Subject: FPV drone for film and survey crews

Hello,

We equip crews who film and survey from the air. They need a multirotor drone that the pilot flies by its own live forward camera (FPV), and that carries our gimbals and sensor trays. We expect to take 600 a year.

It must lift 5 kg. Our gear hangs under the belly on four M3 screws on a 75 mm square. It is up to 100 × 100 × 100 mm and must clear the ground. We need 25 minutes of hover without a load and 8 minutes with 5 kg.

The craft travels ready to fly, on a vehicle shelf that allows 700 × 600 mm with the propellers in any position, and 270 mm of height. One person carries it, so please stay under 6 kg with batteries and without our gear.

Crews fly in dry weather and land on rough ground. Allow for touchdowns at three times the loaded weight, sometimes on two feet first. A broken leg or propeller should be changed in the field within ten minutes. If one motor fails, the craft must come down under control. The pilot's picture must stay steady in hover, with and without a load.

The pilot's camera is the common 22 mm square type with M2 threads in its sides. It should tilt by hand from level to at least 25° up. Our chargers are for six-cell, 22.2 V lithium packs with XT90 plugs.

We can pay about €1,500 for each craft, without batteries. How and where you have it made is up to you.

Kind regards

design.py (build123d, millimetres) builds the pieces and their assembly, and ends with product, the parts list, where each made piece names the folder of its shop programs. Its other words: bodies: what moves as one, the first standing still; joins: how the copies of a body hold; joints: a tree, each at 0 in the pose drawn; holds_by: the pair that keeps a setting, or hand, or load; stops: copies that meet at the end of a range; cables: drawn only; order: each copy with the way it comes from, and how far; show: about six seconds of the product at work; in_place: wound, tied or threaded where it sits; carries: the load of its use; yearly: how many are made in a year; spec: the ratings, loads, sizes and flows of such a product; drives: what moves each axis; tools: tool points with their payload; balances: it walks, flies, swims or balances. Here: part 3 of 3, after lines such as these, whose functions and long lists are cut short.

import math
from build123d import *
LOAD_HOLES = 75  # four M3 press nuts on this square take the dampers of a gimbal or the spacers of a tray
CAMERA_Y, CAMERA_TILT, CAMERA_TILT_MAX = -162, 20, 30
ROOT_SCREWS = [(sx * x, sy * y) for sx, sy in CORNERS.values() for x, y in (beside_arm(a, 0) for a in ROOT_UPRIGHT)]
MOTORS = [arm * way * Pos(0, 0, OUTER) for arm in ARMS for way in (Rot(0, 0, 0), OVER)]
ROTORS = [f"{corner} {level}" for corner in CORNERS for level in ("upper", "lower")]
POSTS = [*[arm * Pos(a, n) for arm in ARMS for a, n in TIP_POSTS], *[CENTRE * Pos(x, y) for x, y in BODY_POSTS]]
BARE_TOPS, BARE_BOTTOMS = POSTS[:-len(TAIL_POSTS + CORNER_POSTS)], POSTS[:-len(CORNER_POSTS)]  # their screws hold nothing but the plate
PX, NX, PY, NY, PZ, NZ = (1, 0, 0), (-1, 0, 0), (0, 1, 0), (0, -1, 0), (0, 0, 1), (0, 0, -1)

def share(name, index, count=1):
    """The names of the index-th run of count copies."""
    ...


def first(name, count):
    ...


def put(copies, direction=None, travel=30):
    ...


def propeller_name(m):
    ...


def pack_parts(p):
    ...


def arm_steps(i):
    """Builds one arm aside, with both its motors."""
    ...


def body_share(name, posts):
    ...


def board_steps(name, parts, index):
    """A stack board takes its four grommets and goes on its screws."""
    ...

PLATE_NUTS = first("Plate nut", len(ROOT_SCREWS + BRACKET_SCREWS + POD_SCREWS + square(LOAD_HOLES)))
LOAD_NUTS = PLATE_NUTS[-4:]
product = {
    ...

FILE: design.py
    "order": [
        put(["Bottom plate-1"]), put(PLATE_NUTS[:len(ROOT_SCREWS)], NZ, 10), put(PLATE_NUTS[len(ROOT_SCREWS):], PZ, 10),
        put(first("Leg bracket", 2), NZ), put(first("Bracket screw", 8), NZ),
        put(body_share("Standoff", POSTS), PZ), put(body_share("Bottom screw", BARE_BOTTOMS), NZ, 15), put(first("Bracket toe screw", 4), NZ),
        put(first("Stack screw", 8), NZ), put(first("Stack nut", 8), PZ), put(["Board shield-1"], PZ), put(first("Board screw", 4), NZ), put(first("Board spacer", 4), PZ),
        put(["Power board-1"], PZ), put(first("Board nut", 4), PZ),
        *[step for k in range(2) for step in board_steps(f"controller {k + 1}", [f"Speed controller-{k + 1}", f"Controller capacitor-{k + 1}"], k)],
        {"put": first("Capacitor tie", 2), "in_place": "tied"},
        # Each arm is screwed down as it is set, and its wires are soldered while the controller's pads lie open from above.
        *[step for i in range(4) for step in (*arm_steps(i), put([f"@arm {i + 1}"], PZ, 90), put(share("Arm screw", i), NZ, 20))],
        *board_steps("flight board", ["Flight controller-1"], 2), *board_steps("video board", ["Video transmitter-1"], 3),
        put(first("Stack lock nut", 8), PZ), put(["Radio receiver-1"], PZ),
        put(["Side pod-1"], NZ), put(first("Pod screw", 2), NZ, 15), put(["Satellite module-1"], PZ, 15),
        {"group": "nose", "steps": [put(["Camera cradle-1"]), put(["Camera housing-1", "Camera lens-1"], NY),
                                    *[put([f"{part}-{k}"], side, 15) for k, side in ((1, NX), (2, PX)) for part in ("Camera washer", "Camera screw")]]},
        put(["@nose"], PZ),
        {"group": "tail", "steps": [put(["Tail mount-1"]), put(["Antenna socket-1"], NY, 15), put(["Antenna nut-1"], PY, 15), put(["Radio antenna-1"], PY, 15)]},
        put(["@tail"], PZ), put(["Service plug-1"], NY),
        put(["Deck-1"], PZ), put(body_share("Top screw", BARE_TOPS), PZ, 15), put(first("Outer root screw", 4) + first("Inner root screw", 4), PZ, 40),
        put(first("Pack stop", 4), PZ), put(first("Stop screw", 4), PZ, 25), put(["Plug holder-1"], PZ), put(first("Holder screw", 2), PZ, 80),
        {"put": first("Lead tie", 2), "in_place": "tied"},
        *[step for e, (out, inward) in enumerate(((NY, PY), (PY, NY))) for step in (put(share("Leg", e, 2), NZ, 40), put(share("Leg screw", e, 4), out, 15), put(share("Leg nut", e, 4), inward, 10))],
        put(["Video antenna-1"], PY, 15), put(first("Pack pad", 2), PZ), put(pack_parts(0), PZ), put(pack_parts(1), PZ), put(["Balance plug-1"], NX), put(["Balance plug-2"], PX),
        *[{"put": [f"{part}-{k}" for part in ("Strap", "Strap tail", "Strap buckle")], "in_place": "threaded"} for k in (1, 2)],
        *[put([f"{part}-{k}" for part in ("Pack plug", "Pack plug sheath", "Craft plug")], PZ) for k in (1, 2)], {"put": first("Plug tie", 2), "in_place": "tied"},
        *[step for up, out in ((0, PZ), (1, NZ)) for step in (put([propeller_name(m) for m in range(up, 8, 2)], out), put(first("Propeller nut", 8)[up::2], out, 15))],
    ],
    "show": [
        {"move": {"camera tilt": -CAMERA_TILT}, "seconds": 0.8},
        {"move": {"camera tilt": 5}, "seconds": 0.8},
        {"move": {f"{rotor} rotor": 360 for rotor in ROTORS}, "seconds": 1.4},
        {"move": {f"{rotor} rotor": 2520 for rotor in ROTORS}, "seconds": 3, "steady": True},
    ],
    "carries": [{"on": LOAD_NUTS, "newtons": 49}],
    "spec": {"grams": 4700, "volts": 22.2, "mates": [["Bottom plate-1", f"holes {LOAD_HOLES}"]],
             "loads": [{"on": f"Motor base-{m + 1}", "newtons": 38, "way": [0, 0, 1], "at": list(MOTORS[m].position)} for m in (0, 1)]},
}
